**Hand-over after the visit: bottle decorating line**

The customer fills cosmetics and now sends its empty bottles out for decoration. It wants to print in-house, and asks us for an automatic screen printing machine for plastic bottles. We expect to build 12 a year.

**Work**
- Round bottles of untreated polyethylene, 40 to 80 mm in diameter, up to 200 mm long and under 0.1 kg. The walls are thin and give under a finger.
- One colour, right round the body. Any second colour is a later kit, outside this order.
- The print must sit within 0.5 mm of its place relative to the mould seam.
- 4,000 bottles an hour on the main bottle, 60 x 150 mm with a 24 mm neck. Two shifts, 250 days a year.
- The inks stay: they cure under broadband ultraviolet, and bottles must leave dry.
- One person changes the format within an hour.

**Neighbours**
- Bottles arrive at the front, lying down, base first. They leave on the right, also lying. Both neighbouring belts have their top at 915 mm.
- On site: 400 V three-phase fused at 40 A, air at 6 bar, natural gas, and an extraction duct of 150 mm overhead.

**Limits**
- Floor space 2.5 m wide and 4.2 m deep, with everything that sticks out. Height 2.8 m.
- Mass up to 4 t, on a plain concrete floor.
- European machinery safety rules apply. Operators stand beside the machine all day, so no hand may reach moving parts and no ultraviolet may get out. They want to see the print being made.

**Our side**
We are a special-machine builder with our own machining, sheet metal and welding. At a dozen a year we can't carry moulds or casting patterns, and a few fitters assemble each machine by hand.

**Design reasoning**

**Nine tenths of a second**

4,000 an hour leaves 0.9 s per bottle. I split it into 0.3 s to index, 0.15 s to bring bottle and screen together, 0.3 s to print and 0.15 s to part them. Loading, surface treatment, curing and unloading must fit into the 0.6 s between indexes. Two shifts make 64,000 cycles a day, or 16 million a year, so wear counts as much as strength.

**Bottles on a revolver**

A flat dial table would carry the bottles radially. A holder is about 550 mm long, so the dial would exceed 1.1 m across, and inertia grows with the square of radius. I stand the disc upright and lay the bottles parallel to its horizontal axis. Six spindles then fit on a 420 mm circle, on a 640 mm disc.

Clockwise, the stations load, flame, print, cure and unload. The lowest stays empty, which leaves loader and unloader 364 mm apart. Five positions would bring them to 247 mm.

Indexing 60° in 0.3 s takes 4 x 1.047 / 0.3² = 47 rad/s². Six holders of about 8 kg at 0.2 m and a 22 kg disc make some 3.0 kg m², so the load takes about 140 N m, plus the motor's own rotor. A 4 kW servo through a 40:1 planetary reducer gives 478 N m rated and 1,005 N m peak. The clamp bush on its shaft holds 1,700 N m. A cam indexer would lock more firmly, but fixes the ratio of index to dwell. With the servo, only the reducer holds the turret at the print, so I buy one with 1 arcmin of backlash: 0.06 mm at the spindle.

**No motors on the turret**

Every bottle must turn at three stations. Six motors on the disc would add mass and need power through slip rings. Instead each spindle ends in a dog with two rollers, which run in a fixed circular track. At flame, print and cure the track continues through a slotted driver, turned by a 1 kW servo and a 10:1 reducer: 29 N m at 300 rpm.

The track is 20 mm mild steel plate. Weight and centrifugal force put about 80 N on each 16 mm roller; 0.418 x √(80 x 206,000 / (11 x 8)) gives 180 MPa of contact pressure, where mild steel of 120 HB stands about 300 MPa in lasting rolling contact.

Track and flame and cure drivers have 16.4 mm grooves, so that rollers enter freely. The print driver's slot is 16.05 mm, because its play shows in the print.

**Raising the bottle, not the screen**

Screen and squeegee carriages weigh about 45 kg together. The holder, with the lift carriage and print drive, weighs about 25 kg, so the bottle rises. Each carrier slides radially on two size 15 rails, and a shoe lifts its outer roller.

The main bottle rises 60.5 mm. At the screw's 500 mm/s that needs 17 m/s², so the load takes 25 x (17 + 9.8) = 670 N. The screw gives 1,750 N rated and 4,900 N peak, which leaves room for the motor's own rotor. A counter-roller 0.1 mm above the carrier's roller brakes the holder, since it would otherwise fly on when the lift slows by more than 1 g. The print driver stands on a bellows coupling, so the shoe alone sets the height.

**A soft bottle under a squeegee**

The bottle sits between a tapered base chuck and a neck cone, pushed by a 25 mm air cylinder. Air through the hollow cone blows the bottle up to 1 bar, so its wall stands up to the blade. Twelve passages in a rotary union serve the six clamps; the bottle's air is teed off.

The spindle is 42CrMo4 on two angular contact bearings. The chuck's floor rests on the spindle's nose, so clamp force can't wedge the centring cone, and two flats carry the torque. A ball plunger holds the chuck, which pulls off by hand.

The tailstock rides on two 20 mm hardened bars. With a 200 mm bottle it stands 292 mm out from the carrier. If half of the full 188 N press reaches it, each bar bends 47 x 292³ / (3 x 206,000 x 7,854) = 0.24 mm. The 290 N clamp pushes 70 mm from the bottle's axis, which adds 10,150 x 292² / (2 x 206,000 x 7,854) = 0.27 mm. The squeegee's cylinder meets the bottle 2 mm before its stroke ends, so air sets the force and the blade follows.

**Moving the mesh at skin speed**

The squeegee stands still over the turning bottle while the screen passes beneath it. An 80 mm bottle has a 251 mm wrap; the screen travels 256 mm. About 16 kg at 20 m/s² needs 320 N, and the 20 mm lead screw gives 870 N. Screen and squeegee carriages share two size 20 rails on a 40 mm steel upright, in whose plane they accelerate. Two gussets and a 60 mm table back it.

Squeegee and flood blade hang 84 mm apart. Each comes down behind the other's bead of ink before the head shifts, so ink stays inside the stroke. The return takes 0.1 s for the flood blade, 0.24 s for the screen, 0.1 s for the squeegee and 0.13 s for the shift: 0.57 s of the 0.6 s available.

**Making ink stick, then dry**

Polyethylene needs treatment. Corona would want an electrode close to the skin; a flame tolerates distance, and gas is on site. The brass burner holds a crimped ribbon with 608 mm² of ports, which 5 m³/h leaves at 2.3 m/s and 12 m³/h at 5.5 m/s. Its slide backs off while the turret indexes. A sensor finds the seam here, and the print starts from that angle.

UV LEDs would run cooler, but the inks need a broad spectrum. A 3 kW lamp with a 250 mm arc sits in one focus of an elliptical reflector, with the print in the other. A shutter closes it between bottles. Flame and lamp are drawn off through separate metal ducts by a roof fan rated for 200 °C.

**Made a dozen at a time**

- Base: welded box tube. Table, upright and gussets: flame-cut plate. The upright is milled flat on both faces, as rails and turret lie on it, and each gusset has two milled seats.
- Carriers and carriages: milled 6061 plate. Hubs, spindles and seats: turned, with related diameters in one chucking where runout matters.
- Cabin: sawn 45 mm aluminium profile with laser-cut, folded panels.
- The reflector needs its own extrusion die, for only 3.3 m a year. Ellipse, fins and light seals in one section justify it. Shutter and flood blade are sawn from small extrusions too.

Servos, reducers, rails, ball screws, cylinders and controls are bought, except for one small valve board.

**Keeping hands out and light in**

Polycarbonate windows show the print and stop ultraviolet. Infeed bottles pass a 400 mm tunnel of their own size, which the queue fills; a light barrier stops the machine if it empties. The outfeed mouth is 90 mm high and 870 mm from the disc. Front doors stay locked until torque has been off for 1 s and the shutter is shut.

**Wiring, assembly and service**

Two cable chains serve the squeegee head. Most other leads run behind the upright to the rear cabinet. Fitters build upright, drives, the slides of loader, unloader and burner, and the turret on the base. Then come the bench-built holders, print head, burner, lamp and conveyors, and the cabin closes round them. The infeed's outer stand follows after the doors. Flame and cure drives come off from behind.

**Check against the brief**

- **Output:** not shown yet. The main bottle's lift, print and ink return fit 0.9 s, with 0.03 s spare in the ink return. At 20 m/s² the loader takes 0.22 s up and 0.22 s down, with 0.09 s to clamp: 0.53 s of its 0.6 s. Whether the next bottle slides 150 mm into the nest in the 0.37 s left of the cycle is still to be worked out. A 40 mm bottle needs a longer lift and a full wrap on 80 mm a longer return; with 0.3 s of printing, both come to about 3,800 an hour.
- **Bottle range, one colour:** met in travel and room, with format parts.
- **Seam register, 0.5 mm:** to be tested. On an 80 mm bottle, play adds up to 0.12 (driver slot) + 0.09 (chuck flats) + 0.03 (spin reducer) + 0.06 (turret) = about 0.3 mm, before sensor error. The flame driver's 16.4 mm slot leaves 0.9 mm at the skin, so the controller reads the sensor only while the drive turns steadily one way, as drag then keeps the dog leaning on the same side.
- **Treatment and dry ink:** to be tested with the customer's bottles and inks. The shutter is the weak spot: it takes 85° / 400°/s = 0.21 s each way, which leaves 0.18 s of full light in a stop of 0.6 s. One turn at 300 rpm takes 0.2 s, so the controller starts to open the shutter 0.1 s before the index ends, which makes it 0.28 s. By the end of the index the blade has turned 40°, and is still 16 mm clear of the path of an 80 mm bottle.
- **Two shifts:** to be tested. The blade cylinders make 16 million strokes a year and are wear parts.
- **Format change in an hour:** missed when the bottle's size changes. Besides six chucks, neck cones and tailstock settings, that takes new cradles, nest, gate bracket, infeed tunnel and guard, screen, blades, burner and lamp mask. The cones are pressed into their bearings, and the mask sits inside the lamp housing. Both must become quick to swap before release, and one person's whole change is then to be timed. Still to be worked out are a cone that comes off and leaves its bearing in place, and a mask that can be reached from outside, stands the lamp's heat and clears the shutter.
- **Space:** met, at 2.23 m wide, 3.81 m deep and 2.50 m high.
- **Mass:** met, at an estimated 3.2 t; six feet carry 20 kN each, and their 100 mm bases put about 0.7 MPa on the concrete, where even a weak one stands 12 MPa.
- **Belts and extraction:** met, at 915 mm and 150 mm.
- **Supply:** not shown yet. With every drive at its rating only 2 A of the 40 A are left: drives 28 A, lamp 8 A, fan and controls about 2 A, so 38 A. But the drives' share is motor current; what each phase draws from the mains must be worked out before release. Short peaks are to be tested. Cylinders and burner are laid out for the site's 6 bar and natural gas; the flows they need must be added up, and the customer asked whether the site gives them.
- **Safety:** missed at the infeed. Guards and interlocks are provided; reach elsewhere, ultraviolet leakage and stopping time are to be tested. An arm behind the last bottle blocks the infeed's light barrier just as the queue does, and the tunnel's mouth is only 358 mm from the neck of a 200 mm bottle on the loader's cradle. Before release it must move out to 850 mm, the arm's reach in EN ISO 13857, with a hole for the gate. Still to be worked out are what carries the longer tunnel near its mouth, and how the gate's cylinder is fitted beside it.
- **Access:** missed. The infeed stops the left door at 24°, so wider access means lifting it off. Two metres high and nearly 30 kg, it could fall on whoever does so; before release it must be split above the infeed's guard, into a window that swings clear and a fixed panel below, behind which the guard still lifts out at a format change. Still to be worked out are what holds the panel's right edge, as no post stands between the doors, and how a key reaches the guard's lower screws, which the panel would hide.

The model doesn't have these changes yet: it still has the pressed-in neck cones, the mask inside the lamp housing, the short infeed tunnel and the left door in one piece.

design.py (build123d, millimetres) builds the pieces and their assembly, and ends with product, the parts list, where each made piece names the folder of its shop programs. Part 1 of 7:

FILE: design.py
"""Servo screen printer for plastic bottles, with a six-position vertical turret."""

import functools
import math
from collections import defaultdict, namedtuple
from contextlib import contextmanager

from build123d import *


# ---------------------------------------------------------------- sizes

# Aluminium profile
P = 45  # side of the section, and pitch of its slots
SLOT, LIP, SLOT_FLOOR, CORE = 10, 4.5, 12, 6.8  # slot's opening, lip and depth; core hole for M8

# Cabin: x along the front, y to the rear, origin on the floor under the front left corner
WIDTH, DEPTH = 2000, 2220
CABIN_Z, TOP_RAIL_Z = 90, 2245  # undersides of the bottom and top rails
SILL_Z = CABIN_Z + 2 * P
BAND_Z, BAND_TOP, BAND_OUT, BAND_BOW, BAND_T = 2244, 2450, 25, 165, 2
BAND_SCREW_IN, BAND_SCREW_Z = 43, (2282, 2417)
DOOR_POST_X = (200, 1523)  # left faces
DOORS_MEET_X, DOOR_GAP = 900, 3
DOOR_Z, DOOR_TOP, GLASS_Z = 206, 2241, 1198
HINGE_Z, CABINET_HINGE_Z = (335, 2085), (200, 1050, 1894)
OPENING_X, OPENING_Z = 548, (821, 1060)  # way for the infeed, up to the door's stile
BAY_Y, BULKHEAD_Y, CABINET_Y = 243, 920, 1690  # front of the window bay, of the bulkhead posts, of the cabinet posts
CABINET_DOOR_TOP, CABINET_DOOR_DEPTH = 2040, 22
PANEL_T, PANEL_DEPTH, RECESS = 2, 32, 3  # wall panels: sheet, flanges, and set-back from the profiles
PANE_T, DOOR_PANE_T, PLATE_T = 8, 6, 3
CHAIN_SLOT_X, CHAIN_SLOT_Z = (700, 1484), (1956, 2070)
LAMP_Z, TOUCH_Z, BUTTON_Z, STOP_Z, LOCK_Z, BUTTON_PITCH = 2075, 1778, (1550, 1446), 1340, 1216, 50
GAUGE_Z, REGULATOR_Z, SELECTOR_Z = 1932, 1828, 1721

# Base
RUNNER_X, LEG_Y, FOOT_Y = (440, 1520), (330, 1250), (450, 1250, 1950)
TUBE_W, TUBE_H, TUBE_WALL, PAD_T, END_PLATE_T = 120, 100, 8, 20, 12
RUNNER_TOP = CABIN_Z + TUBE_H
TABLE_X, TABLE_Y, TABLE_Z, TABLE_T = (370, 1590), (120, 1420), 560, 60
UPRIGHT_Y, UPRIGHT_T, UPRIGHT_TOP = 800, 40, 1900
GUSSET_T, GUSSET_DEPTH, GUSSET_HEIGHT = 40, 560, 1190
GUSSET_HOLES = ((80, 80), (460, 80), (80, 560), (80, 1090))  # hold it while its two seats are milled square

# Machine axes: u to the right, v up and w toward the operator, from the turret's axis on the upright's face
TURRET_X, TURRET_Z = 930, 1220
UPRIGHT_U = (-580, 640)
TABLE_V, UPRIGHT_V = TABLE_Z - TURRET_Z, UPRIGHT_TOP - TURRET_Z
HEAD_EDGE_U, EAR_V = (UPRIGHT_U[0] - 10, UPRIGHT_U[1]), (300, 360)  # at the head its left edge stands out, so that the screen's buffer has its stroke
UPRIGHT_EDGES = [(UPRIGHT_U[1], UPRIGHT_V), (UPRIGHT_U[1], TABLE_V), (UPRIGHT_U[0], TABLE_V), (UPRIGHT_U[0], EAR_V[0]), (HEAD_EDGE_U[0], EAR_V[1]), (HEAD_EDGE_U[0], UPRIGHT_V)]

# Turret
HOLDERS, HOLDER_R, DISC_D, DISC_W = 6, 210, 640, (55, 85)
STATIONS = {"load": 120, "flame": 60, "print": 0, "cure": -60, "unload": -120}  # anticlockwise from the top
TRACK_R, TRACK_T, GROOVE_W, GROOVE_FLOOR = (135, 255), 20, 16.4, 6
PRINT_SLOT_W = 16.05  # leaves 0.09 of play on the skin of a 60 bottle
DOG_LAG = 0.5  # degrees in the wider slots; the flame drive runs on by it and comes back, so that the dog leaves square
ROLLER_D, ROLLER_SPAN, LIFT_ROLLER_R, DRIVER_D = 16, 34, 270, 64
HOLDER_RAIL_U, HOLDER_RAIL_R, HOLDER_BLOCK_R, LIFT = 60, 220, 180, 75
CARRIER_W, CARRIER_T, STOP_R = 113, 25, 50
BAR_D, BAR_U, BAR_R, BAR_L = 20, 45, 140, 440
BOTTLE_D, BOTTLE_L, BOTTLE_W = 60, 150, 200  # the format that is set up; its base lies at BOTTLE_W
CLAMP_STROKE = 25
# Chucks, cones, cradles, nest, gate bracket, infeed tunnel and guard, screen, blades, burner and UV mask belong to the format; the holders and stations take up to 80 x 200.

# Print head, with one screen and one pair of blades; the kit for a second colour is left out
MESH_V, MESH_T = HOLDER_R + BOTTLE_D / 2 + 61.5, 0.5
SCREEN_U, SCREEN_W, SCREEN_BAR, SCREEN_T, SCREEN_TRAVEL = 330, (155, 435), 25, 20, 128
HEAD_RAIL_V, HEAD_RAIL_L, RISER = (515, 655), 1160, 45
SCREEN_SCREW_V, SQUEEGEE_SCREW_V, BURNER_V, HEAD_SCREW_W = 366, 456, 180, 40
HEAD_U, HEAD_TRAVEL = -125, (0, 225)  # the head is parked left of the turret
HEAD_BAR_U, HEAD_BAR_V, HEAD_BAR_D, HEAD_FRONT_W, BALL_D = 100, 535, 25, 448, 50
BLADE_W, BLADE_TRAVEL, BLADE_U, PRESS_STROKE = 262, (-55, 145), 42, 25  # the blades hang BLADE_U to each side of the head's middle
OFF_CONTACT, OVERTRAVEL = 1, 3  # the mesh lies above the bottle; the squeegee's stroke ends below the mesh, so that air sets its force
SLIDE_SCREW = (-40, 585)  # from the head's middle

# Stations and conveyors
HOOD_U, HOOD_V, HOOD_W, HOOD_R = (-470, -140), 257, (170, 500), 282
BURNER_TRAVEL = 30  # to each side; it backs off while the turret indexes
UV_U, UV_V, UV_W = (320, 505), (25, 165), (150, 610)
LOAD_U = HOLDER_R * math.sin(math.radians(STATIONS["load"]))
LOADER_TRAVEL, LOADER_DIP, CRADLE_Y = 171.5, 13, 530  # up to the spindle, and down for a larger bottle
INFEED_X, INFEED_Y, INFEED_Z = round(TURRET_X - LOAD_U), (400, -1530), 883  # axes of its rollers
OUTFEED_X = (2170, 1270)
BEAM_W, BEAM_H, DRUM_D, BELT_T = 100, 59, 60, 2
STAND_Y, STAND_Z, STAND_W, BRIDGE_Y, BRIDGE_Z = -1156, 115, 400, (158, -1002), 1060
WRAP, PRINT_LIFT = round(math.pi * BOTTLE_D), MESH_V - HOLDER_R - BOTTLE_D / 2 - OFF_CONTACT

# Fasteners; those on the turret and the slides are set with medium thread lock
PITCH = {3: 0.5, 4: 0.7, 5: 0.8, 6: 1, 8: 1.25, 10: 1.5, 12: 1.75, 16: 2, 20: 2.5}
FINE_PITCH = {12: 1, 16: 1.5}  # of cylindrical sensors, and of metric hose fittings and screw plugs
CLEARANCE = {3: 3.4, 4: 4.5, 5: 5.5, 6: 6.6, 8: 9, 10: 11, 12: 13.5, 16: 17.5}
HEAD = {3: 5.5, 4: 7, 5: 8.5, 6: 10, 8: 13, 10: 16, 12: 18, 16: 24}
COUNTERBORE = {3: 6.5, 4: 8, 5: 10, 6: 11, 8: 14, 10: 18, 12: 20, 16: 26}
BUTTON = {4: (7.6, 2.2), 5: (9.5, 2.75), 6: (10.5, 3.3), 8: (14, 4.4)}  # head across and high
NUT = {4: (7, 3.2), 5: (8, 4.7), 6: (10, 5.2), 8: (13, 6.8), 12: (18, 10.8), 20: (30, 18)}  # across flats and high
WASHER_T = 0.8
LENGTHS = (6, 8, 10, 12, 16, 20, 25, 30, 35, 40, 45, 50, 55, 60, 65, 70, 80, 90, 100, 110, 120)

# Materials and finishes
STEEL, SHEET, STAINLESS, SHAFT, C45 = "mild steel S235", "steel DC01", "stainless steel 304", "hardened shaft steel", "steel C45"
ALU, EXTRUDED, ALU_SHEET, ACETAL = "aluminium 6061-T6", "aluminium 6063-T6", "aluminium 5052-H32", "acetal (POM)"
YELLOW, CREAM, BLUE, PALE = "#d8c41c paint", "#e6e4d2 paint", "#223f9e paint", "#c6c8cc paint"
GREY, DARK, BLACK, WHITE = "#7c868e paint", "#4a4e52 paint", "#141416 paint", "#e9e9e6 paint"
ANODISED, ZINC, GROUND, BLACKENED = "aluminium", "zinc steel", "ground steel", "blackened steel"

X, Y, Z = Vector(1, 0, 0), Vector(0, 1, 0), Vector(0, 0, 1)
LOW, HIGH = (Align.CENTER, Align.CENTER, Align.MIN), (Align.CENTER, Align.CENTER, Align.MAX)
FRONT, REAR, LEFT, RIGHT = -Y, Y, -X, X
BOTH = (-1, 1)


# ---------------------------------------------------------------- parts list, hole table and order of assembly

Copy = namedtuple("Copy", "piece at body")
Bore = namedtuple("Bore", "at axis d depth kind pitch")  # kind: clear, sunk, tap or ream; axis points out of the work
pieces, shapes, sections = {}, {}, {}
copies, places, bores, slot_nuts = {}, defaultdict(list), defaultdict(dict), defaultdict(list)
joins, joints, couples, drives, followers, stops, cables = [], [], [], [], [], [], []
benches = [[]]  # the steps of the machine, and of each group that is being built aside


def title(make):
    return make.__name__.removeprefix("make_").replace("_", " ").capitalize().replace("Uv ", "UV ")


def made(material, finish, **more):
    """Enters a made piece in the parts list, under its function's name."""
    def enter(make):
        make = functools.cache(make)
        pieces[title(make)] = {"folder": make.__name__.removeprefix("make_"), "material": material, "finish": finish, **more}
        shapes[title(make)] = functools.partial(make)
        return make
    return enter


def stock(name, make, sizes, sold_as, finish=None, grams=None, material="steel", **more):
    """Enters one size of a bought piece."""
    pieces[name] = {"bought": sold_as, **({"material": material, "finish": finish, "grams": grams} if finish else {}), **more}
    shapes[name] = functools.partial(make, *sizes)
    return name


def bought(sold_as, finish, grams, material="steel", **more):
    """Enters a bought piece of one size, under its function's name."""
    def enter(make):
        stock(title(make), make, (), sold_as, finish, grams, material, **more)
        return make
    return enter


def place(point, z=Z, x=None):
    return Location(Plane(origin=point, z_dir=z, x_dir=x))


def spot(at, *point):
    return (at * Pos(*point)).position


def aim(at, way=Z):
    return spot(at, *way) - at.position


def listed(vector):
    return [round(v, 4) + 0 for v in vector]


def grid(across, along, x=0, y=0):
    return [(x + i * across / 2, y + j * along / 2) for i in BOTH for j in BOTH]


def ring(diameter, count, start=0):
    turns = [math.radians(start + 360 * k / count) for k in range(count)]
    return [(diameter / 2 * math.cos(a), diameter / 2 * math.sin(a)) for a in turns]


def copy_of(piece, at, body="frame"):
    places[piece].append(at)
    name = f"{piece}-{len(places[piece])}"
    copies[name] = Copy(piece, at, body)
    return name


def step(names, way, travel=None, then=None, **more):
    path = {"path": [listed(way * travel), listed(then)]} if then and then.length > 1 else {}
    benches[-1].append({"put": list(names), "from": listed(way), "travel": travel, **path, **more})


def put(piece, at, body="frame", way=Z, travel=None, **more):
    """Places one copy; way is the side that it comes from, in its own axes."""
    name = copy_of(piece, at, body)
    step([name], aim(at, way), travel, **more)
    return name


def put_unit(parts, at, way=Z, travel=None):
    """Places the fixed and moving parts of one bought unit, given as (piece, body)."""
    names = [copy_of(piece, at, body) for piece, body in parts]
    step(names, aim(at, way), travel)
    return names


@contextmanager
def aside(name, way, travel):
    """What is placed inside is built on the bench, and then brought in as one."""
    benches.append([])
    yield
    steps = benches.pop()
    benches[-1].append({"group": name, "steps": steps})
    step(["@" + name], way, travel)


def join(how, first, *others):
    joins.extend([other, first, how] for other in others)


def bore(copy, at, d, depth, kind="clear", fine=False):
    """Enters a hole in the table of that copy's piece; it runs down from at."""
    own = copies[copy].at.inverse() * at
    hole = Bore(tuple(listed(own.position)), tuple(listed(aim(own))), d, depth, kind, (FINE_PITCH if fine else PITCH)[d] if kind == "tap" else None)
    bores[copies[copy].piece][tuple(round(v, 2) for v in hole.at), hole.axis, d, kind] = hole


def screws(d, face, points, grip, through, into, sunk=0, button=False, length=None, deep=None, then=None):
    """Screws at points of a face, through copies that are grip thick in all.

    into is a copy that is tapped, a profile that takes slot nuts, or None for hexagon nuts.
    sunk is the depth of the counterbores; deep overrides the depth of the tapped holes.
    then is the way on from their seats into the open, where that isn't straight.
    """
    through = [through] if isinstance(through, str) else through
    in_slot = into is not None and copies[into].piece in sections and abs(aim(face).dot(aim(copies[into].at))) < 0.5
    washer = WASHER_T if in_slot and sunk == SLOT_FLOOR else 0  # under a head that lies on a slot's floor
    clamped = grip - sunk + washer
    if in_slot:
        length = max(n for n in LENGTHS if n <= clamped + SLOT_FLOOR - 0.5)
    length = length or min(n for n in LENGTHS if n >= clamped + (1.5 * d if into else NUT[d][1] + 1.5))
    kind, standard, make = ("Button screw", "ISO7380", make_button_screw) if button else ("Cap screw", "ISO4762", make_cap_screw)
    screw = stock(f"{kind} M{d}x{length}", make, (d, length), f"{standard} M{d}x{length}")
    body, names, nuts = copies[into or through[0]].body, [], []
    if washer:
        piece = stock(f"Safety washer M{d}", make_ring, (HEAD[d], d + 0.4, washer), f"ribbed safety washer M{d}", BLACKENED, 0.5)
        step([copy_of(piece, face * Pos(*point, -sunk), body) for point in points], aim(face), sunk + 2)
    for point in points:
        top = face * Pos(*point)
        under = top * Pos(0, 0, -grip)
        names.append(copy_of(screw, top * Pos(0, 0, washer - sunk), body))
        for copy in through:
            bore(copy, top, CLEARANCE[d], grip)
        if sunk:
            bore(through[0], top, COUNTERBORE[d], LIP + 1 if copies[through[0]].piece in sections else sunk, "sunk")
        if in_slot:
            nut = stock(f"Slot nut M{d}", make_slot_nut, (d,), f"slot nut, slot 10, M{d}", ZINC, 12, threads=[thread(d, (0, 0, -1), (0, 0, 0.1 - 2 * LIP))])
            slot_nuts[into].append(copy_of(nut, place(under.position, aim(face), aim(copies[into].at)), body))
        elif into:
            bore(into, under, d, deep or math.ceil(length - clamped + 2 * PITCH[d]), "tap")
        else:
            nuts.append(copy_of(stock(f"Nut M{d}", make_nut, (d,), f"ISO4032 M{d}"), under * Rot(180, 0, 0), body))
    step(names, aim(face), length + sunk + 2, then=then if then and then.dot(aim(face)) > -1 else None)
    if nuts:
        step(nuts, -aim(face), length - clamped + 1, then=then and then - aim(face) * max(0, then.dot(aim(face))))
    return names


def thread(d, start, end, male=False, pitch=None):
    return {"male": male, "d": d, "pitch": pitch or PITCH[d], "from": list(start), "to": list(end)}


def joint(name, kind, on, at, way=Z, travel=None, **more):
    """A joint that moves the body of the same name."""
    joints.append({"name": name, "type": kind, "on": on, "moves": name, "at": listed(at.position), "axis": listed(aim(at, way)), **({"range": list(travel)} if travel else {}), **more})


# ---------------------------------------------------------------- shared features

def outline(*corners, on=Plane.XY):
    """A sketch through corners; a third number rounds that corner."""
    with BuildSketch(on) as sketch:
        Polygon(*[corner[:2] for corner in corners], align=None)
        for x, y, radius in [corner for corner in corners if len(corner) == 3]:
            fillet(sketch.vertices().sort_by_distance((x, y, 0))[0], radius)
    return sketch.sketch


def rectangle(x0, y0, x1, y1, radius=0, on=Plane.XY):
    return outline(*[(x, y, radius)[:3 if radius else 2] for x, y in ((x0, y0), (x1, y0), (x1, y1), (x0, y1))], on=on)


def bend_radius(t):
    return t if t < 3 else 1.5 * t


def folded(t, *path, on=Plane.XY):
    """The section of a sheet whose one face follows path; the metal lies to its left."""
    ways = [(Vector(b) - Vector(a)).normalized() for a, b in zip(path, path[1:])]
    face, back = [], []
    for point, before, after in zip(path, [ways[0], *ways], [*ways, ways[-1]]):
        inner = Vector(point) + Z.cross(before + after) * t / (1 + before.dot(after))
        turn = before.cross(after).Z
        radii = [(bend_radius(t) + t * outer,) if abs(turn) > 1e-6 else () for outer in (turn > 0, turn < 0)]
        face.append((*point, *radii[0]))
        back.append((inner.X, inner.Y, *radii[1]))
    return outline(*face, *back[::-1], on=on)


def flange(start, end, depth, t):
    """Folds a flange down from a sheet whose face is z = 0; start to end is the face's edge, run anticlockwise."""
    start, end, reach = Vector(start), Vector(end), bend_radius(t) + t
    along = (end - start).normalized()
    section = folded(t, (reach, -depth), (reach, 0), (-1, 0), on=Plane(origin=start, x_dir=along.cross(Z), z_dir=-along))
    extrude(section, amount=(end - start).length, dir=along)


def tray(width, height, depths=(PANEL_DEPTH,) * 4, t=PANEL_T):
    """A panel with its face on z = 0, and flanges at the bottom, right, top and left."""
    below, right, above, left = [(bend_radius(t) + t) * bool(depth) for depth in depths]
    x0, y0, x1, y1 = left - width / 2, below - height / 2, width / 2 - right, height / 2 - above
    extrude(rectangle(x0, y0, x1, y1), amount=-t)
    corners = [(x0, y0), (x1, y0), (x1, y1), (x0, y1), (x0, y0)]
    for start, end, depth in zip(corners, corners[1:], depths):
        if depth:
            flange(start, end, depth, t)


def turn(*corners):
    """Revolves a half section, given as (radius, z), about z."""
    revolve(outline(*corners, on=Plane.XZ), Axis.Z)


def block(x0, y0, z0, x1, y1, z1, radius=0, mode=Mode.ADD):
    extrude(rectangle(x0, y0, x1, y1, radius, on=Plane.XY.offset(z0)), amount=z1 - z0, mode=mode)


def rod(d, z0, z1, *points, mode=Mode.ADD):
    """Round bosses along z, on the axis or at points."""
    with Locations(*[(x, y, z0) for x, y in points or [(0, 0)]]):
        Cylinder(d / 2, z1 - z0, align=LOW, mode=mode)


def hole(d, z0, z1, *points):
    rod(d, z0, z1, *points, mode=Mode.SUBTRACT)


def hole_table(piece, box):
    """That piece's holes. A tapped hole that would leave a thin floor in its box goes right through."""
    table = []
    for entry in bores[piece].values():
        room = max((Vector(entry.at) - corner).dot(Vector(entry.axis)) for corner in (box.min, box.max))
        square = max(map(abs, entry.axis)) > 0.999
        if entry.kind == "tap" and square and "folder" in pieces[piece] and room < entry.depth + 2 * entry.pitch + 0.3 * entry.d + 1.5:
            entry = entry._replace(depth=round(room, 2))
        table.append(entry)
    return table


def drill(part, piece):
    """Cuts a piece's holes from the hole table: clearance holes, counterbores, and threads with their run-out."""
    sizes = defaultdict(list)
    for entry in hole_table(piece, part.part.bounding_box()):
        sizes[entry.d, entry.depth].append(place(entry.at, entry.axis))
        if entry.kind == "tap" and "folder" in pieces[piece]:
            sizes[entry.d - entry.pitch, entry.depth + 2 * entry.pitch].append(place(entry.at, entry.axis))
    for (d, depth), mouths in sorted(sizes.items(), key=lambda size: -size[0][0]):
        with Locations(*mouths):
            Cylinder(d / 2, depth, rotation=(0, 0, 135), align=HIGH, mode=Mode.SUBTRACT)


@functools.cache
def slotted(cells):
    """Section of the 45 x 45 profile, of two such cells side by side along y, or of the conveyors' beam."""
    half = P / 2
    groove = [(SLOT / 2, half + 1), (SLOT / 2, half - LIP), (SLOT, half - LIP), (SLOT, half - 2 * LIP), (7.5, half - SLOT_FLOOR)]
    groove = [*groove[::-1], *[(-x, y) for x, y in groove]]
    if cells == "belt":
        with BuildSketch() as section:
            RectangleRounded(BEAM_W, BEAM_H, 3)
            with Locations(*[Location((side * (BEAM_W - P) / 2, 0), -90 * side) for side in BOTH]):
                Polygon(*groove, align=None, mode=Mode.SUBTRACT)
            with GridLocations(36.5, 1, 2, 1):
                Rectangle(33.5, BEAM_H - 6, mode=Mode.SUBTRACT)
            with GridLocations(BEAM_W - 15, BEAM_H - 19.5, 2, 2):
                Rectangle(9, 13.5, mode=Mode.SUBTRACT)
        return section.sketch
    middles = [(0, P * (k - (cells - 1) / 2)) for k in range(cells)]
    with BuildSketch() as section:
        RectangleRounded(P, cells * P, 3)
        faces = [Location(middle, turn) for middle in middles for turn in (90, -90)]
        with Locations(*faces, Location(middles[-1], 0), Location(middles[0], 180)):
            Polygon(*groove, align=None, mode=Mode.SUBTRACT)
        with Locations(*middles):
            Circle(CORE / 2, mode=Mode.SUBTRACT)
        with GridLocations(P - 12, cells * P - 12, 2, 2):
            Rectangle(7.5, 7.5, mode=Mode.SUBTRACT)
        if cells == 2:
            Rectangle(P - 6, 19, mode=Mode.SUBTRACT)
    return section.sketch


def profile(length, cells=1):
    """Enters a length of slotted profile: it runs along z from 0."""
    def enter(make):
        sections[title(make)] = (cells, length)
        return made(EXTRUDED, ANODISED)(make)
    return enter


def cut_to_length(part, piece):
    cells, length = sections[piece]
    extrude(slotted(cells), amount=length)
    drill(part, piece)


def butt(end, far, across, thick=P, core=0):
    """One M8 screw through the profile across, into the core at the near or far end of the profile end."""
    piece, at, _ = copies[end]
    face = at * Pos(0, 0, sections[piece][1] + thick) if far else at * Pos(0, 0, -thick) * Rot(0, 180, 0)
    screws(8, face, [(0, core * P / 2)], thick, across, end, sunk=SLOT_FLOOR, length=thick + 5 if thick == P else thick + 10)


# ---------------------------------------------------------------- fasteners

def socket(across, z, depth):
    with BuildSketch(Plane.XY.offset(z)) as hexagon:
        RegularPolygon(across / 2, 6, major_radius=False)
    extrude(hexagon.sketch, amount=-depth, mode=Mode.SUBTRACT)


def make_cap_screw(d, length):
    with BuildPart() as part:
        turn((0, -length), (d / 2 - 0.5, -length), (d / 2, 0.5 - length), (d / 2, 0), (HEAD[d] / 2, 0), (HEAD[d] / 2, 0.9 * d), (0.45 * HEAD[d], d), (0, d))
        socket(0.8 * d, d, 0.55 * d)
    return part.part


def make_button_screw(d, length):
    across, high = BUTTON[d]
    with BuildPart() as part:
        turn((0, -length), (d / 2 - 0.5, -length), (d / 2, 0.5 - length), (d / 2, 0), (across / 2, 0), (across / 2, 0.2 * high), (0.4 * across, 0.7 * high), (0.22 * across, high), (0, high))
        socket(0.6 * d, high, 0.7 * high)
    return part.part


def make_set_screw(d, length):
    with BuildPart() as part:
        turn((0, -length), (d / 2 - 0.6, -length), (d / 2, 0.6 - length), (d / 2, 0), (0, 0))
        socket(d / 2, 0, d / 2)
    return part.part


def make_nut(d):
    across, high = NUT[d]
    with BuildPart() as part:
        with BuildSketch():
            RegularPolygon(across / 2, 6, major_radius=False)
            Circle(d / 2, mode=Mode.SUBTRACT)
        extrude(amount=high)
    return part.part


def make_ring(outside, inside, width):
    with BuildPart() as part:
        rod(outside, 0, width)
        hole(inside, 0, width)
    return part.part


def make_slot_nut(d):
    """Lies under the lips of a slot that runs along x; z = 0 is the profile's face."""
    with BuildPart() as part:
        block(-10, 0.5 - SLOT, 0.1 - 2 * LIP, 10, SLOT - 0.5, -LIP)
        block(-10, 0.2 - SLOT / 2, -LIP, 10, SLOT / 2 - 0.2, -1)
        hole(d, -2 * LIP, 0)
    return part.part


def set_screw(d, length, tip, into):
    """A set screw whose tip lies at tip, in a hole tapped from length above it."""
    name = stock(f"Set screw M{d}x{length}", make_set_screw, (d, length), f"ISO4026 M{d}x{length}")
    return put(name, tip * Pos(0, 0, length), copies[into].body, travel=length + 25)


def bring(piece, at, way, body="frame", travel=None):
    """As put, with way in the cabin's axes."""
    name = copy_of(piece, at, body)
    step([name], way, travel)
    return name


def along_x(x, y, z):
    """A profile that runs to the right; its y is up."""
    return place((x, y, z), X, Y)


def along_y(x, y, z):
    return place((x, y, z), Y, -X)


FLIP = Rot(180, 0, 0)
MACHINE = place((TURRET_X, UPRIGHT_Y, TURRET_Z), -Y, X)


# ---------------------------------------------------------------- base and upright

RUNNER_Y = (P + END_PLATE_T, DEPTH - P - END_PLATE_T)
CROSS_TUBE_L = RUNNER_X[1] - RUNNER_X[0] - TUBE_W
LEG_L = TABLE_Z - TABLE_T - RUNNER_TOP
FOOT_THREAD, FOOT_STUD = 20, 110


def box_tube(width, height, length):
    with BuildSketch() as section:
        RectangleRounded(width, height, 2 * TUBE_WALL)
        RectangleRounded(width - 2 * TUBE_WALL, height - 2 * TUBE_WALL, TUBE_WALL, mode=Mode.SUBTRACT)
    extrude(section.sketch, amount=length)


@made(STEEL, DARK)
def make_runner():
    with BuildPart() as part:
        box_tube(TUBE_W, TUBE_H, RUNNER_Y[1] - RUNNER_Y[0])
        drill(part, "Runner")
    return part.part


@made(STEEL, DARK)
def make_cross_tube():
    with BuildPart() as part:
        box_tube(TUBE_W, TUBE_H, CROSS_TUBE_L)
        drill(part, "Cross tube")
    return part.part


@made(STEEL, DARK)
def make_base_leg():
    with BuildPart() as part:
        box_tube(TUBE_H, TUBE_W, LEG_L)
        drill(part, "Base leg")
    return part.part


@made(STEEL, DARK)
def make_foot_pad():
    with BuildPart() as part:
        block(-35, -50, 0, 35, 50, PAD_T, 6)
        drill(part, "Foot pad")
    return part.part


@made(STEEL, DARK)
def make_runner_end_plate():
    with BuildPart() as part:
        block(-105, -TUBE_H / 2 - 8, 0, 105, TUBE_H / 2 + 8, END_PLATE_T, 6)
        drill(part, "Runner end plate")
    return part.part


@bought("levelling machine foot M20 x 110, base 100, 20 kN", ZINC, 900, threads=[thread(FOOT_THREAD, (0, 0, 30), (0, 0, FOOT_STUD), True)])
def make_machine_foot():
    with BuildPart() as part:
        turn((0, 0), (50, 0), (50, 10), (18, 24), (18, 30), (FOOT_THREAD / 2, 30), (FOOT_THREAD / 2, FOOT_STUD), (0, FOOT_STUD))
    return part.part


@made(STEEL, CREAM)
def make_table():
    with BuildPart() as part:
        block(0, 0, 0, TABLE_X[1] - TABLE_X[0], TABLE_Y[1] - TABLE_Y[0], TABLE_T, 20)
        drill(part, "Table")
    return part.part


@made(STEEL, CREAM)
def make_upright():
    """Both its faces are milled flat, as the rails and the turret's bearing lie on them."""
    with BuildPart() as part:
        extrude(outline(*UPRIGHT_EDGES), amount=-UPRIGHT_T)
        hole(SEAT_D, -UPRIGHT_T, 0)
        hole(SMALL_REDUCER.pilot, -UPRIGHT_T, 0, *[station(name) for name in ("flame", "cure")])
        block(-48, HOLDER_R - 48, -UPRIGHT_T, 48, LIFT_ROLLER_R + LIFT + 30, 0, 12, Mode.SUBTRACT)  # way for the lift
        left, right = [HEAD_U + SLIDE_SCREW[0] + u for u in HEAD_TRAVEL]
        block(left - 60, SLIDE_SCREW[1] - 46, -UPRIGHT_T, right + 60, SLIDE_SCREW[1] + 46, 0, 12, Mode.SUBTRACT)  # way for the slide's motor
        hole(DUCT_D + 20, -UPRIGHT_T, 0, UV_DUCT, FLAME_DUCT)
        drill(part, "Upright")
    return part.part


@made(STEEL, CREAM)
def make_gusset():
    with BuildPart() as part:
        extrude(outline((0, 0), (GUSSET_DEPTH, 0), (GUSSET_DEPTH, 300, 40), (120, GUSSET_HEIGHT, 40), (0, GUSSET_HEIGHT)), amount=GUSSET_T)
        drill(part, "Gusset")
    return part.part


runners, end_plates, legs = [], [], []
for x in RUNNER_X:
    runners.append(put("Runner", place((x, RUNNER_Y[1], CABIN_Z + TUBE_H / 2), -Y, X), way=Y))
    if x == RUNNER_X[0]:
        cross_tubes = [put("Cross tube", place((x + TUBE_W / 2, y, CABIN_Z + TUBE_H / 2), X, Y), way=Y) for y in (*LEG_Y, FOOT_Y[2])]
for tube in cross_tubes:
    bore(tube, copies[tube].at * place((0, -TUBE_H / 2, CROSS_TUBE_L / 2), -Y), 6, TUBE_WALL)  # vent
for x, runner in zip(RUNNER_X, runners):
    join("weld", runner, *cross_tubes)
    for y, way in zip(RUNNER_Y, (-Y, Y)):
        end_plates.append(put("Runner end plate", place((x, y, CABIN_Z + TUBE_H / 2), way, X * -way.Y)))
        join("weld", runner, end_plates[-1])
    for y in LEG_Y:
        legs.append(put("Base leg", Pos(x, y, RUNNER_TOP)))
        bore(legs[-1], place((x, y - TUBE_W / 2, RUNNER_TOP + LEG_L / 2), -Y), 6, TUBE_WALL)  # vent
        join("weld", runner, legs[-1])
    for y in FOOT_Y:
        pad = put("Foot pad", Pos(x, y, CABIN_Z - PAD_T), way=-Z)
        join("weld", runner, pad)
        bore(pad, place((x, y, CABIN_Z - PAD_T), -Z), FOOT_THREAD, PAD_T, "tap")
        bore(runner, place((x, y, CABIN_Z), -Z), 24, TUBE_WALL)
table = put("Table", Pos(TABLE_X[0], TABLE_Y[0], TABLE_Z - TABLE_T))
join("weld", table, *legs)
for x in RUNNER_X:
    for y in FOOT_Y:
        put(stock("Nut M20", make_nut, (FOOT_THREAD,), "ISO4032 M20"), place((x, y, CABIN_Z - PAD_T), -Z))
        put("Machine foot", Pos(x, y, 0), way=-Z)

UNDER_TABLE = place((0, 0, TABLE_Z - TABLE_T), -Z, Y)  # points on it are (y, x)
upright = put("Upright", MACHINE, way=Y, travel=100)
screws(16, UNDER_TABLE, [(UPRIGHT_Y + UPRIGHT_T / 2, x) for x in (580, 780, 980, 1180, 1380)], TABLE_T, table, upright)
gussets = []
for x in RUNNER_X:
    gussets.append(put("Gusset", place((x - GUSSET_T / 2, UPRIGHT_Y + UPRIGHT_T, TABLE_Z), X, Y), way=Y, travel=100))
    screws(16, UNDER_TABLE, [(y, x) for y in (1050, 1360)], TABLE_T, table, gussets[-1])
    screws(16, MACHINE, [(x - TURRET_X, v) for v in (-560, -260, 0, 310)], UPRIGHT_T, upright, gussets[-1], sunk=17)
    for point in GUSSET_HOLES:
        bore(gussets[-1], copies[gussets[-1]].at * Pos(*point, GUSSET_T), CLEARANCE[6], GUSSET_T)


# ---------------------------------------------------------------- motors, reducers, screws, rails and cylinders

Servo = namedtuple("Servo", "side pilot circle screw shaft stub length watts torque grams")
Reducer = namedtuple("Reducer", "side pilot circle screw shaft stub length ratio arcmin grams")
Rail = namedtuple("Rail", "width high screw sink top block length steel along across thread deep grams_per_m grams")
SERVOS = {
    "Small servo": Servo(60, 50, 70, 5, 14, 30, 108, 400, 1.27, 1400),
    "Small braked servo": Servo(60, 50, 70, 5, 14, 30, 145, 400, 1.27, 1900),
    "Servo": Servo(90, 80, 100, 6, 14, 30, 165, 1000, 3.2, 4600),
    "Braked servo": Servo(90, 80, 100, 6, 14, 30, 205, 1000, 3.2, 5500),
    "Turret braked servo": Servo(142, 130, 165, 10, 32, 58, 280, 4000, 13, 21000),
}
SMALL_REDUCER, LARGE_REDUCER = Reducer(90, 80, 100, 6, 20, 40, 110, 10, 3, 3700), Reducer(142, 130, 165, 10, 40, 95, 200, 40, 1, 19000)
REDUCERS = {"Spin reducer": SMALL_REDUCER, "Turret reducer": LARGE_REDUCER}
RAILS = {15: Rail(15, 15, 4, 5.3, 28, 34, 61.4, 39.4, 26, 26, 4, 5, 1450, 180), 20: Rail(20, 17.5, 5, 8.5, 30, 44, 77.5, 50.5, 36, 32, 5, 6, 2210, 300)}
RAIL_PITCH, MOTOR_FLANGE, REDUCER_FLANGE, MOTOR_RPM = 60, 10, 32, 3000
BELL_L, NUT_D, NUT_CIRCLE, HOUSING_T, HOUSING_W, REACH = 92, 39, 50, 30, 64, 35
NUT_SCREWS = [(side * x, side * y) for side in BOTH for x, y in (ring(NUT_CIRCLE, 1, 30) + ring(NUT_CIRCLE, 1, -30))]
JOURNAL, BEARING_D, BEARING_T = 15, 32, 9  # bearing 6002
JOURNAL_FIT, SEAT_FIT = 0.01, 0.03  # added to a journal in h6 it gives k6; taken from a bore in H7 it gives N7
CYLINDER_L, CYLINDER_HOLES, GUIDED_L, FITTING_H = 64, 26, 62, 15
plugs, air_ports = {}, {}  # where each motor's power and encoder cables end, and each compact cylinder's tubes


def steel_rod(d, length):
    """Its grams."""
    return round(0.00785 * math.pi / 4 * d * d * length)


def eight_sided(side, across):
    cut = side - across / math.sqrt(2)
    return outline(*[point for turn in range(4) for point in [tuple(Vector(p).rotate(Axis.Z, 90 * turn))[:2] for p in ((side / 2, cut - side / 2), (side / 2, side / 2 - cut))]])


def make_servo_case(name):
    size = SERVOS[name]
    half, waist = size.side / 2, size.circle - HEAD[size.screw] - 3
    with BuildPart() as part:
        block(-half, -half, -MOTOR_FLANGE, half, half, 0, size.side / 12)
        rod(size.pilot, 0, 3)
        extrude(eight_sided(size.side, waist), amount=-0.8 * size.length)
        for k in (0.2, 0.68, 0.72, 0.76):  # the seam behind the front shield, and the ribs of the rear one
            with BuildSketch(Plane.XY.offset(-k * size.length)) as seam:
                Rectangle(size.side + 2, size.side + 2)
                add(eight_sided(size.side - 2, waist - 2), mode=Mode.SUBTRACT)
            extrude(seam.sketch, amount=-1.5, mode=Mode.SUBTRACT)
        extrude(eight_sided(size.side - 6, waist - 4), amount=-size.length)  # encoder cover
        for side in BOTH:  # the heads of the rating plate's screws
            with Locations(*[place((side * half, y, z), X * side) for y, z in grid(size.side / 4, 0.3 * size.length, 0, -0.45 * size.length)]):
                Cylinder(2.5, 2)
        for z in (0.6 * size.length, 0.88 * size.length):  # angled sockets for power and encoder
            block(-11, half - 4, -z - 11, 11, half + 22, -z + 11, 3)
        hole(size.shaft + 0.2, -30, 3)
        drill(part, f"{name} case")
    return part.part


def make_servo_shaft(name):
    with BuildPart() as part:
        rod(SERVOS[name].shaft, -29, SERVOS[name].stub)
        chamfer(part.edges().sort_by(Axis.Z)[-1], 0.5)
    return part.part


def make_reducer_case(name):
    size = REDUCERS[name]
    half = size.side / 2
    with BuildPart() as part:
        rod(size.pilot, 0, 6)
        askew = 45 * (size is LARGE_REDUCER)  # the large one's screws go in from behind, along the flats of its motor
        extrude(rectangle(-half, -half, half, half, size.side / 12, on=Plane.XY.rotated((0, 0, askew))), amount=-REDUCER_FLANGE)
        block(-half, -half, -size.length, half, half, REDUCER_FLANGE - size.length, size.side / 12)
        rod(size.side - 2, -size.length, 0)
        hole(size.shaft + 0.2, -size.length, 6)
        hole(size.side / 2 + 0.2, -size.length, 66 - size.length)
        hole(size.pilot, -size.length, 4 - size.length)
        drill(part, f"{name} case")
    return part.part


def make_reducer_output(name):
    size = REDUCERS[name]
    with BuildPart() as part:
        rod(size.shaft, 66 - size.length, size.stub)
        chamfer(part.edges().sort_by(Axis.Z)[-1], 0.5)
        if size is SMALL_REDUCER:  # flat for a set screw
            block(-size.shaft, size.shaft / 2 - 1, 12, size.shaft, size.shaft, size.stub, mode=Mode.SUBTRACT)
    return part.part


def make_reducer_input(name, shaft):
    size = REDUCERS[name]
    with BuildPart() as part:
        rod(size.side / 2, 6 - size.length, 65.5 - size.length)
        hole(shaft, -size.length, 60 - size.length)
    return part.part


def servo(name, at, on, rotor, through, into, grip=0, length=None):
    """A motor on its four screws; its shaft is on the body rotor."""
    size = SERVOS[name]
    brake = f", holding brake {1.4 * size.torque:.1f} N m" if "raked" in name else ""
    sold_as = f"AC servomotor {size.watts} W, {size.torque} N m, {MOTOR_RPM} rpm, flange {size.side}, absolute encoder{brake}"
    light = steel_rod(size.shaft, size.stub + 29)
    case = stock(f"{name} case", make_servo_case, (name,), sold_as, "#8a8672 paint", size.grams - light)
    shaft = stock(f"{name} shaft", make_servo_shaft, (name,), sold_as, GROUND, light)
    motor = put_unit([(case, on), (shaft, rotor)], at, -Z, size.stub + 10)
    screws(size.screw, at * Pos(0, 0, -MOTOR_FLANGE) * FLIP, ring(size.circle, 4, 45), MOTOR_FLANGE + grip, [motor[0], *through], into, length=length)
    plugs[rotor] = [(on, at * Pos(0, size.side / 2 + 22, -k * size.length)) for k in (0.6, 0.88)]
    return motor


def reducer(name, motor, axis, at, on):
    """A planetary reducer with its motor; axis is the body of its output."""
    size, rotor = REDUCERS[name], f"{axis} rotor"
    sold_as = f"planetary reducer {size.ratio}:1, size {size.side}, {size.arcmin} arcmin, with clamp hub"
    shares = steel_rod(size.shaft, size.length + size.stub - 66), steel_rod(size.side / 2 - 3, 59)
    parts = [(stock(f"{name} case", make_reducer_case, (name,), sold_as, DARK, size.grams - sum(shares)), on),
             (stock(f"{name} output", make_reducer_output, (name,), sold_as, GROUND, shares[0]), axis),
             (stock(f"{name} input", make_reducer_input, (name, SERVOS[motor].shaft), sold_as, GROUND, shares[1]), rotor)]
    case, output, sun = put_unit(parts, at)
    pair = servo(motor, at * Pos(0, 0, -size.length), on, rotor, [], case, length=35 if size is LARGE_REDUCER else None)
    join("clamp", sun, pair[1])
    joint(axis, "hinge", on, at)
    joint(rotor, "hinge", on, at)
    couples.append({"follows": rotor, "drive": axis, "ratio": size.ratio, "between": [sun, output], "unit": True})
    rated = SERVOS[motor].torque * size.ratio * 0.92
    drives.append({"joint": axis, "by": pair, "rated": round(rated), "peak": round(2.1 * rated), "speed": MOTOR_RPM * 6 / size.ratio, "brake": "raked" in motor})
    return case, output


def rail_section(size, length, play):
    w, n, h = size.width / 2 + play, 0.365 * size.width + play, size.high
    half = [(w, -play), (w, 0.45 * h), (n, 0.58 * h), (n, 0.68 * h), (w, 0.8 * h), (w, h + play)]
    return outline(*half, *[(-y, z) for y, z in half[::-1]], on=Plane.YZ.offset(-length / 2))


def make_rail(size, length):
    with BuildPart() as part:
        extrude(rail_section(RAILS[size], length, 0), amount=length)
        drill(part, f"Profile rail {size}x{length}")
    return part.part


def make_rail_block(size):
    rail = RAILS[size]
    with BuildPart() as part:
        block(-rail.steel / 2, -rail.block / 2, 4.5, rail.steel / 2, rail.block / 2, rail.top)
        block(-rail.length / 2, 0.5 - rail.block / 2, 4.5, rail.length / 2, rail.block / 2 - 0.5, rail.top - 1)  # end caps and wipers
        extrude(rail_section(rail, rail.length, 0.1), amount=rail.length, mode=Mode.SUBTRACT)
        drill(part, f"Rail block {size}")
    return part.part


def guide(size, length, at, base, riders, end=1):
    """A rail along x, with blocks at (x, body) that slide on from one end."""
    rail, sold_as = RAILS[size], f"profile rail and carriage {size}, standard"
    name = put(stock(f"Profile rail {size}x{length}", make_rail, (size, length), sold_as, GROUND, rail.grams_per_m * length / 1000), at, copies[base].body)
    count = (length - 14) // RAIL_PITCH + 1
    screws(rail.screw, at * Pos(0, 0, rail.high), [((k - (count - 1) / 2) * RAIL_PITCH, 0) for k in range(count)], rail.high, name, base, rail.sink)
    piece = stock(f"Rail block {size}", make_rail_block, (size,), sold_as, GROUND, rail.grams)
    blocks = [copy_of(piece, at * Pos(x, 0, 0), body) for x, body in riders]
    step(blocks, aim(at, X * end), length / 2 + max(-end * x for x, _ in riders) + rail.length / 2 + 1)
    return blocks


def ride(plate, blocks, thick):
    """Screws a plate down on its blocks."""
    for name in blocks:
        rail = RAILS[int(copies[name].piece[-2:])]
        length = max(n for n in LENGTHS if n <= thick + rail.deep - rail.thread - 2)
        sunk = thick + rail.deep - 1 - length
        screws(rail.thread, copies[name].at * Pos(0, 0, rail.top + thick), grid(rail.along, rail.across), thick, plate, name, sunk, length=length, deep=rail.deep)


def make_ball_screw(length, tail):
    with BuildPart() as part:
        end = [(7.5, length), (7.5, length + 12.5), (7, length + 13), (0, length + 13)] if tail else [(0, length)]
        turn((0, -60), (5.5, -60), (6, -59.5), (6, -40), (7.5, -40), (7.5, 0), (10, 0), (10, length), *end)
    return part.part


def make_ball_nut(lead):
    with BuildPart() as part:
        rod(62, 0, 10)
        block(-31, -23, 0, 31, 23, 10, mode=Mode.INTERSECT)
        rod(NUT_D, -37, 0)
        hole(20, -37, 10)
        drill(part, f"Ball nut 20x{lead}")
    return part.part


def bearing(number, at, outer, inner, way=Z, travel=None):
    """A ball bearing as its two rings, on the bodies outer and inner."""
    inside, outside, width, middle, sold_as, grams = {
        "6002": (JOURNAL, BEARING_D, BEARING_T, 20.4, "BEARING 6002", None),
        "7004": (20, 42, 12, 27, "angular contact ball bearing 7004, sealed, 20 x 42 x 12", 35),
        "3202": (15, 35, 16, 22, "double row angular contact ball bearing 3202, sealed, 15 x 35 x 16", 35)}[number]
    finish = grams and GROUND
    rings = [(stock(f"Bearing {number} outer ring", make_ring, (outside, middle + 0.2, width), sold_as, finish, grams), outer),
             (stock(f"Bearing {number} inner ring", make_ring, (middle, inside, width), sold_as, finish, grams), inner)]
    return put_unit(rings, at, way, travel)


SUPPORT = "ball screw support bearing, double row angular contact, bolted, 15 x 60 x 25"


@bought(SUPPORT, GROUND, 350)
def make_support_bearing_outer_ring():
    with BuildPart() as part:
        rod(60, -25, 0)
        hole(25.2, -25, 0)
        drill(part, "Support bearing outer ring")
    return part.part


@bought("metal bellows coupling 34 x 40, clamp hubs 12 and 14, 10 N m", "stainless steel", 110)
def make_bellows_coupling():
    with BuildPart() as part:
        folds = [(15.5 - 2 * (k % 2), -73 + 2 * k) for k in range(9)]
        turn((7, -85), (17, -85), (17, -73), *folds, (17, -57), (17, -45), (6, -45), (6, -61), (7, -61))
    return part.part


def bell(part, piece, size):
    """Stands on z = 0 round the support bearing, which centres it; the motor's pilot enters at the top."""
    outside = size.circle / 2 + 7
    inside = [(40, BELL_L), (40, 15), (30, 15)] if size.pilot > 60 else [(25, BELL_L), (25, BELL_L - 8), (30, BELL_L - 8)]
    turn((30.5, 0), (outside - 0.5, 0), (outside, 0.5), (outside, BELL_L - 0.5), (outside - 0.5, BELL_L), *inside, (30, 0.5))
    drill(part, piece)


@made(ALU, CREAM)
def make_motor_bell():
    with BuildPart() as part:
        bell(part, "Motor bell", SERVOS["Servo"])
    return part.part


@made(ALU, CREAM)
def make_small_motor_bell():
    with BuildPart() as part:
        bell(part, "Small motor bell", SERVOS["Small servo"])
    return part.part


def housing(part, piece, reach, d=NUT_D, thick=HOUSING_T):
    """A block round a screw's axis, with its foot at y = -reach."""
    half = HOUSING_W / 2
    extrude(outline((-half, -reach), (half, -reach), (half, 27, 8), (-half, 27, 8)), amount=-thick)
    hole(d, -thick, 0)
    drill(part, piece)


@made(ALU, ANODISED)
def make_nut_housing():
    with BuildPart() as part:
        housing(part, "Nut housing", REACH)
    return part.part


@made(ALU, ANODISED)
def make_tail_block():
    with BuildPart() as part:
        housing(part, "Tail block", HEAD_SCREW_W, BEARING_D, 20)
    return part.part


def foot_screws(name, reach, carrier, thick):
    """Two screws through a carrier into the foot of a housing."""
    screws(6, copies[name].at * place((0, -reach - thick, -HOUSING_T / 2), -Y, X), [(-24, 0), (24, 0)], thick, carrier, name, sunk=7, length=20)


def screw_axis(name, on, at, plate, thick, nut_housing, length, motor, travel, lead=20, sense=1, tail=False, way_in=None):
    """A ball screw from the outer face of a plate along z, with its bearing, coupling, bell and motor."""
    rotor, seat = f"{name} screw", copies[nut_housing].at
    bore(plate, at * FLIP, 32, thick)
    inner = stock("Support bearing inner ring", make_ring, (25, 15, 25), SUPPORT, GROUND, 80)
    rings = [copy_of("Support bearing outer ring", at, on), copy_of(inner, at * FLIP, rotor)]
    step(rings, -aim(at), 30)
    screws(6, at * Pos(0, 0, -25) * FLIP, ring(46, 4), 25, rings[0], plate)
    sold_as = f"ball screw and nut 20 x {lead}, preloaded"
    threads = [thread(20, (0, 0, 0), (0, 0, length), True, lead), thread(15, (0, 0, -40), (0, 0, -25), True, 1)]
    spindle = copy_of(stock(f"Ball screw 20x{lead}x{length}", make_ball_screw, (length, tail), sold_as, "bright steel", round(2.3 * length + 80), threads=threads), at, rotor)
    nut = copy_of(stock(f"Ball nut 20x{lead}", make_ball_nut, (lead,), sold_as, "grey steel", 380, threads=[thread(20, (0, 0, -37), (0, 0, 10), False, lead)]), seat, name)
    step([spindle, nut], aim(at), way_in or (seat.position - at.position).length + 65)
    screws(5, seat * Pos(0, 0, 10), NUT_SCREWS, 10, nut, nut_housing)
    lock = stock("Lock nut M15", make_ring, (25, 15, 12), "precision lock nut M15 x 1", BLACKENED, 30, threads=[thread(15, (0, 0, 0), (0, 0, 12), False, 1)])
    put(lock, at * Pos(0, 0, -25) * FLIP, rotor, travel=40)
    coupling = put("Bellows coupling", at, rotor, -Z, 20)
    cover = put("Motor bell" if SERVOS[motor].pilot > 60 else "Small motor bell", at * FLIP, on, travel=BELL_L)
    bore(cover, at * place((0, SERVOS[motor].circle / 2 + 7, -76), Y), 24, 24)  # reaches the clamp screw on the motor's shaft
    pair = servo(motor, at * Pos(0, 0, -BELL_L), on, rotor, [cover], plate, BELL_L, 110)
    join("clamp", coupling, spindle, pair[1])
    joint(name, "slide", on, seat, Z * sense, travel)
    joint(rotor, "hinge", on, at)
    couples.append({"follows": rotor, "drive": name, "ratio": -sense * 360 / lead, "between": [spindle, nut], "unit": True})
    force = 2000 * math.pi * SERVOS[motor].torque * 0.87 / lead
    drives.append({"joint": name, "by": pair, "rated": round(force, -1), "peak": round(2.8 * force, -1), "speed": MOTOR_RPM * lead / 60, "brake": "raked" in motor})
    return spindle


def tail_bearing(spindle, length, seat, on):
    outer, inner = bearing("6002", copies[spindle].at * Pos(0, 0, length), on, copies[spindle].body)
    join("press", spindle, inner)
    join("press", seat, outer)  # a close H7 fit, in which it floats as the screw warms


COMPACT = "compact air cylinder 25 x 25, magnetic piston, inside thread M6, 295 N at 6 bar"
GUIDED = "guided compact air cylinder 20 x 25, two guide rods, 188 N at 6 bar"


@bought(COMPACT, ANODISED, 183, "aluminium")
def make_compact_cylinder_body():
    with BuildPart() as part:
        block(-20, -20, 0, 20, 20, CYLINDER_L, 4)
        for x in (-20, 17):  # sensor grooves
            block(x, -2.6, 12, x + 3, 2.6, CYLINDER_L - 12, mode=Mode.SUBTRACT)
        hole(10.2, 12, CYLINDER_L)
        drill(part, "Compact cylinder body")
    return part.part


@bought(COMPACT, "stainless steel", 33)
def make_compact_cylinder_rod():
    with BuildPart() as part:
        rod(10, 12, CYLINDER_L + 6)
        drill(part, "Compact cylinder rod")
    return part.part


@bought(GUIDED, ANODISED, 480, "aluminium")
def make_guided_cylinder_body():
    with BuildPart() as part:
        block(-41.5, -18, 0, 41.5, 18, GUIDED_L, 3)
        hole(12.1, 6, GUIDED_L, (-27, 0), (0, 0), (27, 0))
        drill(part, "Guided cylinder body")
    return part.part


@bought(GUIDED, "stainless steel", 260)
def make_guided_cylinder_yoke():
    with BuildPart() as part:
        rod(12, 6, GUIDED_L + 5, (-27, 0), (0, 0), (27, 0))
        block(-40.5, -15, GUIDED_L + 5, 40.5, 15, GUIDED_L + 15, 2)
        drill(part, "Guided cylinder yoke")
    return part.part

def air_drive(name, on, at, pair, travel, newtons):
    joint(name, "slide", on, at, Z, travel)
    drives.append({"joint": name, "by": pair, "rated": newtons, "peak": newtons, "speed": 250})


@bought("miniature connector M5 for 6 mm air tube, round body with inside hexagon, 10 bar", "brass", 5, "brass", threads=[thread(5, (0, 0, 0), (0, 0, -4), True)])
def make_air_fitting():
    with BuildPart() as part:
        turn((1.25, -4), (2.5, -4), (2.5, 0), (5, 0), (5, FITTING_H - 2), (4.5, FITTING_H - 2), (4.5, FITTING_H), (3, FITTING_H), (3, 3), (1.25, 3))
    return part.part


def compact_cylinder(name, on, at, out=0, way=Z, end=CLAMP_STROKE, newtons=290):
    """Its rod is drawn out by that much, and is on the body name; end is where the stroke or the work stops it."""
    pair = [copy_of("Compact cylinder body", at, on), copy_of("Compact cylinder rod", at * Pos(0, 0, out), name)]
    step(pair, aim(at, way), 50)
    ports = [at * place((0, -20, z), -Y) for z in (8, CYLINDER_L - 8)]
    for port in ports:
        bore(pair[0], port, 5, 6, "tap")
    step([copy_of("Air fitting", port, on) for port in ports], aim(at, -Y), 10)
    air_ports[name] = [spot(port, 0, 0, FITTING_H) for port in ports]
    air_drive(name, on, at, pair, (-out, end - out), newtons)
    return pair


# ---------------------------------------------------------------- station drives and lift

SEAT_D, SEAT_FLANGE, SEAT_BACK = 190, 6, UPRIGHT_T + 5
MAIN = (115, 178, 240, 28)  # crossed roller bearing: bore, rollers' circle, outside, width
MAIN_CIRCLES = (139, 217)
DUCT_D, DUCT_BORE, UV_DUCT, FLAME_DUCT = 70, 64, (445, 95), (-410, -150)
DRIVER_FACE, DRIVER_BORE, TRACK_CIRCLES = TRACK_T - 1, SMALL_REDUCER.stub - 11, (356, 476)  # a driver stops on the end of its shaft
LIFT_W, LIFT_T, LIFT_RAIL_U = -UPRIGHT_T - RAILS[20].top, 20, 85
LIFT_NUT_V, LIFT_REACH, LIFT_PLATE_V, LIFT_PLATE_T = 360, 115, 505, 25
LIFT_PLATE_FOOT = [(side * 90, -LIFT_REACH - LIFT_T - RAILS[20].top) for side in BOTH]
SHOE_W, SHOE_H, LIFT_FOOT = 60, 45, 70
SHOE_UNDER, KEEPER_PLAY = 22, 0.1  # the shoe's underside below the axis of the carrier's roller, and the counter-roller's gap above that roller
ADAPTER_D, ADAPTER_T, ADAPTER_CIRCLE = 146, 20, 128
PILOT_PLAY = 0.04
FLOAT_D, FLOAT_W, FLOAT_HUB = 66, (-82, -3), 32  # the print driver's bellows: across, its ends, and the depth of its hubs
DRIVER_WAY_D, REST_GAP = DRIVER_D + 4, 0.15  # the drivers' holes in the track; the floor of the top one lies that far under the lowered print driver
REST_V = HOLDER_R + (DRIVER_WAY_D - DRIVER_D) / 2 - REST_GAP
SHOE_SCREWS, SHOE_DOWELS = [(-13, 7), (13, 7)], [(-25, 7), (25, 7)]
LIFT_EDGE_V = (HOLDER_R - 55, LIFT_NUT_V + HOUSING_T)  # the lowered carriage's lower and upper edges
STOP_L, STOP_W, STOP_H, STOP_AXIS, STOP_THREAD_L, STOP_SCREWS = 50, 40, 60, 37.5, 23, [(0, -11), (0, 11)]  # stop block
LIFT_STOP_U, LIFT_STOP_V, STOP_GAP = (75, 32), 112, 0.25  # lower and upper stop screws; the lower ones' blocks; how far past the stroke they are set


def station(name):
    return ring(2 * HOLDER_R, 1, 90 + STATIONS[name])[0]


DOG_R = math.hypot(HOLDER_R, ROLLER_SPAN / 2)


def groove(width, centre, top, mouths):
    """The rollers' way, round a centre at (0, centre). It flares at each mouth: (station, distance from it, way that it opens)."""
    half = width / 2
    with BuildSketch(Plane.XY.offset(GROOVE_FLOOR)) as way:
        with Locations((0, centre)):
            Circle(DOG_R + half)
            Circle(DOG_R - half, mode=Mode.SUBTRACT)
        for name, distance, opens in mouths:
            with Locations(Pos(0, centre) * Rot(0, 0, STATIONS[name] - math.degrees(distance / DOG_R)) * Pos(0, DOG_R) * Rot(0, 0, 90 - 90 * opens)):
                Polygon((-10, half - 0.5), (-10, 0.5 - half), (10, -half - 1.3), (10, half + 1.3), align=None)
    extrude(way.sketch, amount=top - GROOVE_FLOOR, mode=Mode.SUBTRACT)


def driver(part, piece, width, *hub):
    """Its slot carries the track on; hub is its half section behind the face, from the axis outward."""
    r = DRIVER_D / 2
    turn(*hub, (r - 0.5, hub[-1][1]), (r, hub[-1][1] + 0.5), (r, DRIVER_FACE), (0, DRIVER_FACE))
    groove(width, -HOLDER_R, DRIVER_FACE, [("print", side * (r - 4), side) for side in BOTH])
    drill(part, piece)


@made(C45, BLACKENED)
def make_station_driver():
    end, j = SMALL_REDUCER.stub - UPRIGHT_T - ADAPTER_T, SMALL_REDUCER.shaft / 2
    with BuildPart() as part:
        driver(part, "Station driver", GROOVE_W, (0, end), (j, end), (j, end - DRIVER_BORE + 0.5), (j + 0.5, end - DRIVER_BORE))
    return part.part


@made(C45, BLACKENED)
def make_print_driver():
    """It stands on a bellows and follows the dog, so that it gives only the angle: the shoe alone sets the holder's height, and the rails its place across."""
    end, j = FLOAT_W[1] - FLOAT_HUB + 1, SMALL_REDUCER.shaft / 2
    with BuildPart() as part:
        driver(part, "Print driver", PRINT_SLOT_W, (0, end), (j - 0.5, end), (j, end + 0.5), (j, FLOAT_W[1]))
    return part.part


@bought("metal bellows coupling 66 x 79, clamp hubs 20 and 20, 60 N m, 0.25 sideways", "stainless steel", 400)
def make_driver_coupling():
    (rear, front), r, j = FLOAT_W, FLOAT_D / 2, SMALL_REDUCER.shaft / 2
    with BuildPart() as part:
        folds = [(r - 2 - 4 * (k % 2), rear + 23.5 + 4 * k) for k in range(9)]
        turn((j, rear), (r, rear), (r, folds[0][1]), *folds, (r, folds[-1][1]), (r, front), (j, front), (j, front - FLOAT_HUB), (j - 2, front - FLOAT_HUB), (j - 2, rear + FLOAT_HUB), (j, rear + FLOAT_HUB))
    return part.part


def make_pin(d, length):
    with BuildPart() as part:
        rod(d, 0, length)
        chamfer(part.edges().filter_by(GeomType.CIRCLE), 0.5)
    return part.part


@made(ALU, ANODISED)
def make_reducer_adapter():
    """It is screwed on from behind, and comes off with reducer, motor and driver."""
    r, pilot, way = ADAPTER_D / 2, SMALL_REDUCER.pilot / 2, DRIVER_D / 2 + 2
    with BuildPart() as part:
        turn((pilot + 0.5, -ADAPTER_T), (r - 0.5, -ADAPTER_T), (r, 0.5 - ADAPTER_T), (r, 0), (pilot - PILOT_PLAY / 2, 0), (pilot - PILOT_PLAY / 2, 5), (pilot - 1, 6),
             (way, 6), (way, 7 - ADAPTER_T), (pilot, 7 - ADAPTER_T), (pilot, 0.5 - ADAPTER_T))
        drill(part, "Reducer adapter")
    return part.part


@made(STEEL, BLACKENED)
def make_roller_track():
    """Its bore is centred by the rim of the bearing seat. While no dog carries the print driver, that rests in its hole, and can't sag on its bellows."""
    half, driven = DRIVER_WAY_D / 2, ("flame", "print", "cure")
    with BuildPart() as part:
        rod(2 * TRACK_R[1], 0, TRACK_T)
        hole(2 * TRACK_R[0], 0, TRACK_T)
        groove(GROOVE_W, 0, TRACK_T, [(name, side * (half + 4), -side) for name in driven for side in BOTH])
        hole(DRIVER_WAY_D, 0, TRACK_T, station("flame"), station("cure"), (0, REST_V))
        block(-half, REST_V, 0, half, TRACK_R[1] + 1, TRACK_T, mode=Mode.SUBTRACT)  # the lift rises here
        drill(part, "Roller track")
    return part.part


@made(ALU, ANODISED)
def make_lift_carriage():
    with BuildPart() as part:
        block(-115, LIFT_EDGE_V[0] - HOLDER_R, -LIFT_T, 115, LIFT_EDGE_V[1] - HOLDER_R, 0, 10)
        hole(SMALL_REDUCER.pilot, -LIFT_T, 0)
        drill(part, "Lift carriage")
    return part.part


@made(C45, BLACKENED)
def make_lift_shoe():
    """The carrier's outer roller runs up a ramp onto its curved step, and under its counter-roller."""
    with BuildPart() as part:
        block(-SHOE_W / 2, -SHOE_UNDER, LIFT_W, SHOE_W / 2, SHOE_H - SHOE_UNDER, DRIVER_FACE)
        with BuildSketch(Plane.XY.offset(GROOVE_FLOOR)) as step_down:
            Rectangle(SHOE_W, 2 * SHOE_H)
            with Locations((0, -LIFT_ROLLER_R)):
                Circle(LIFT_ROLLER_R - ROLLER_D / 2, mode=Mode.SUBTRACT)
            with Locations((0, -ROLLER_D / 2)):
                for side in BOTH:
                    Polygon(*[(side * 10, 0), (side * (SHOE_W / 2 + 1), -4.5), (side * (SHOE_W / 2 + 1), 0)][::side], align=None)
        extrude(step_down.sketch, amount=DRIVER_FACE, mode=Mode.SUBTRACT)
        drill(part, "Lift shoe")
    return part.part
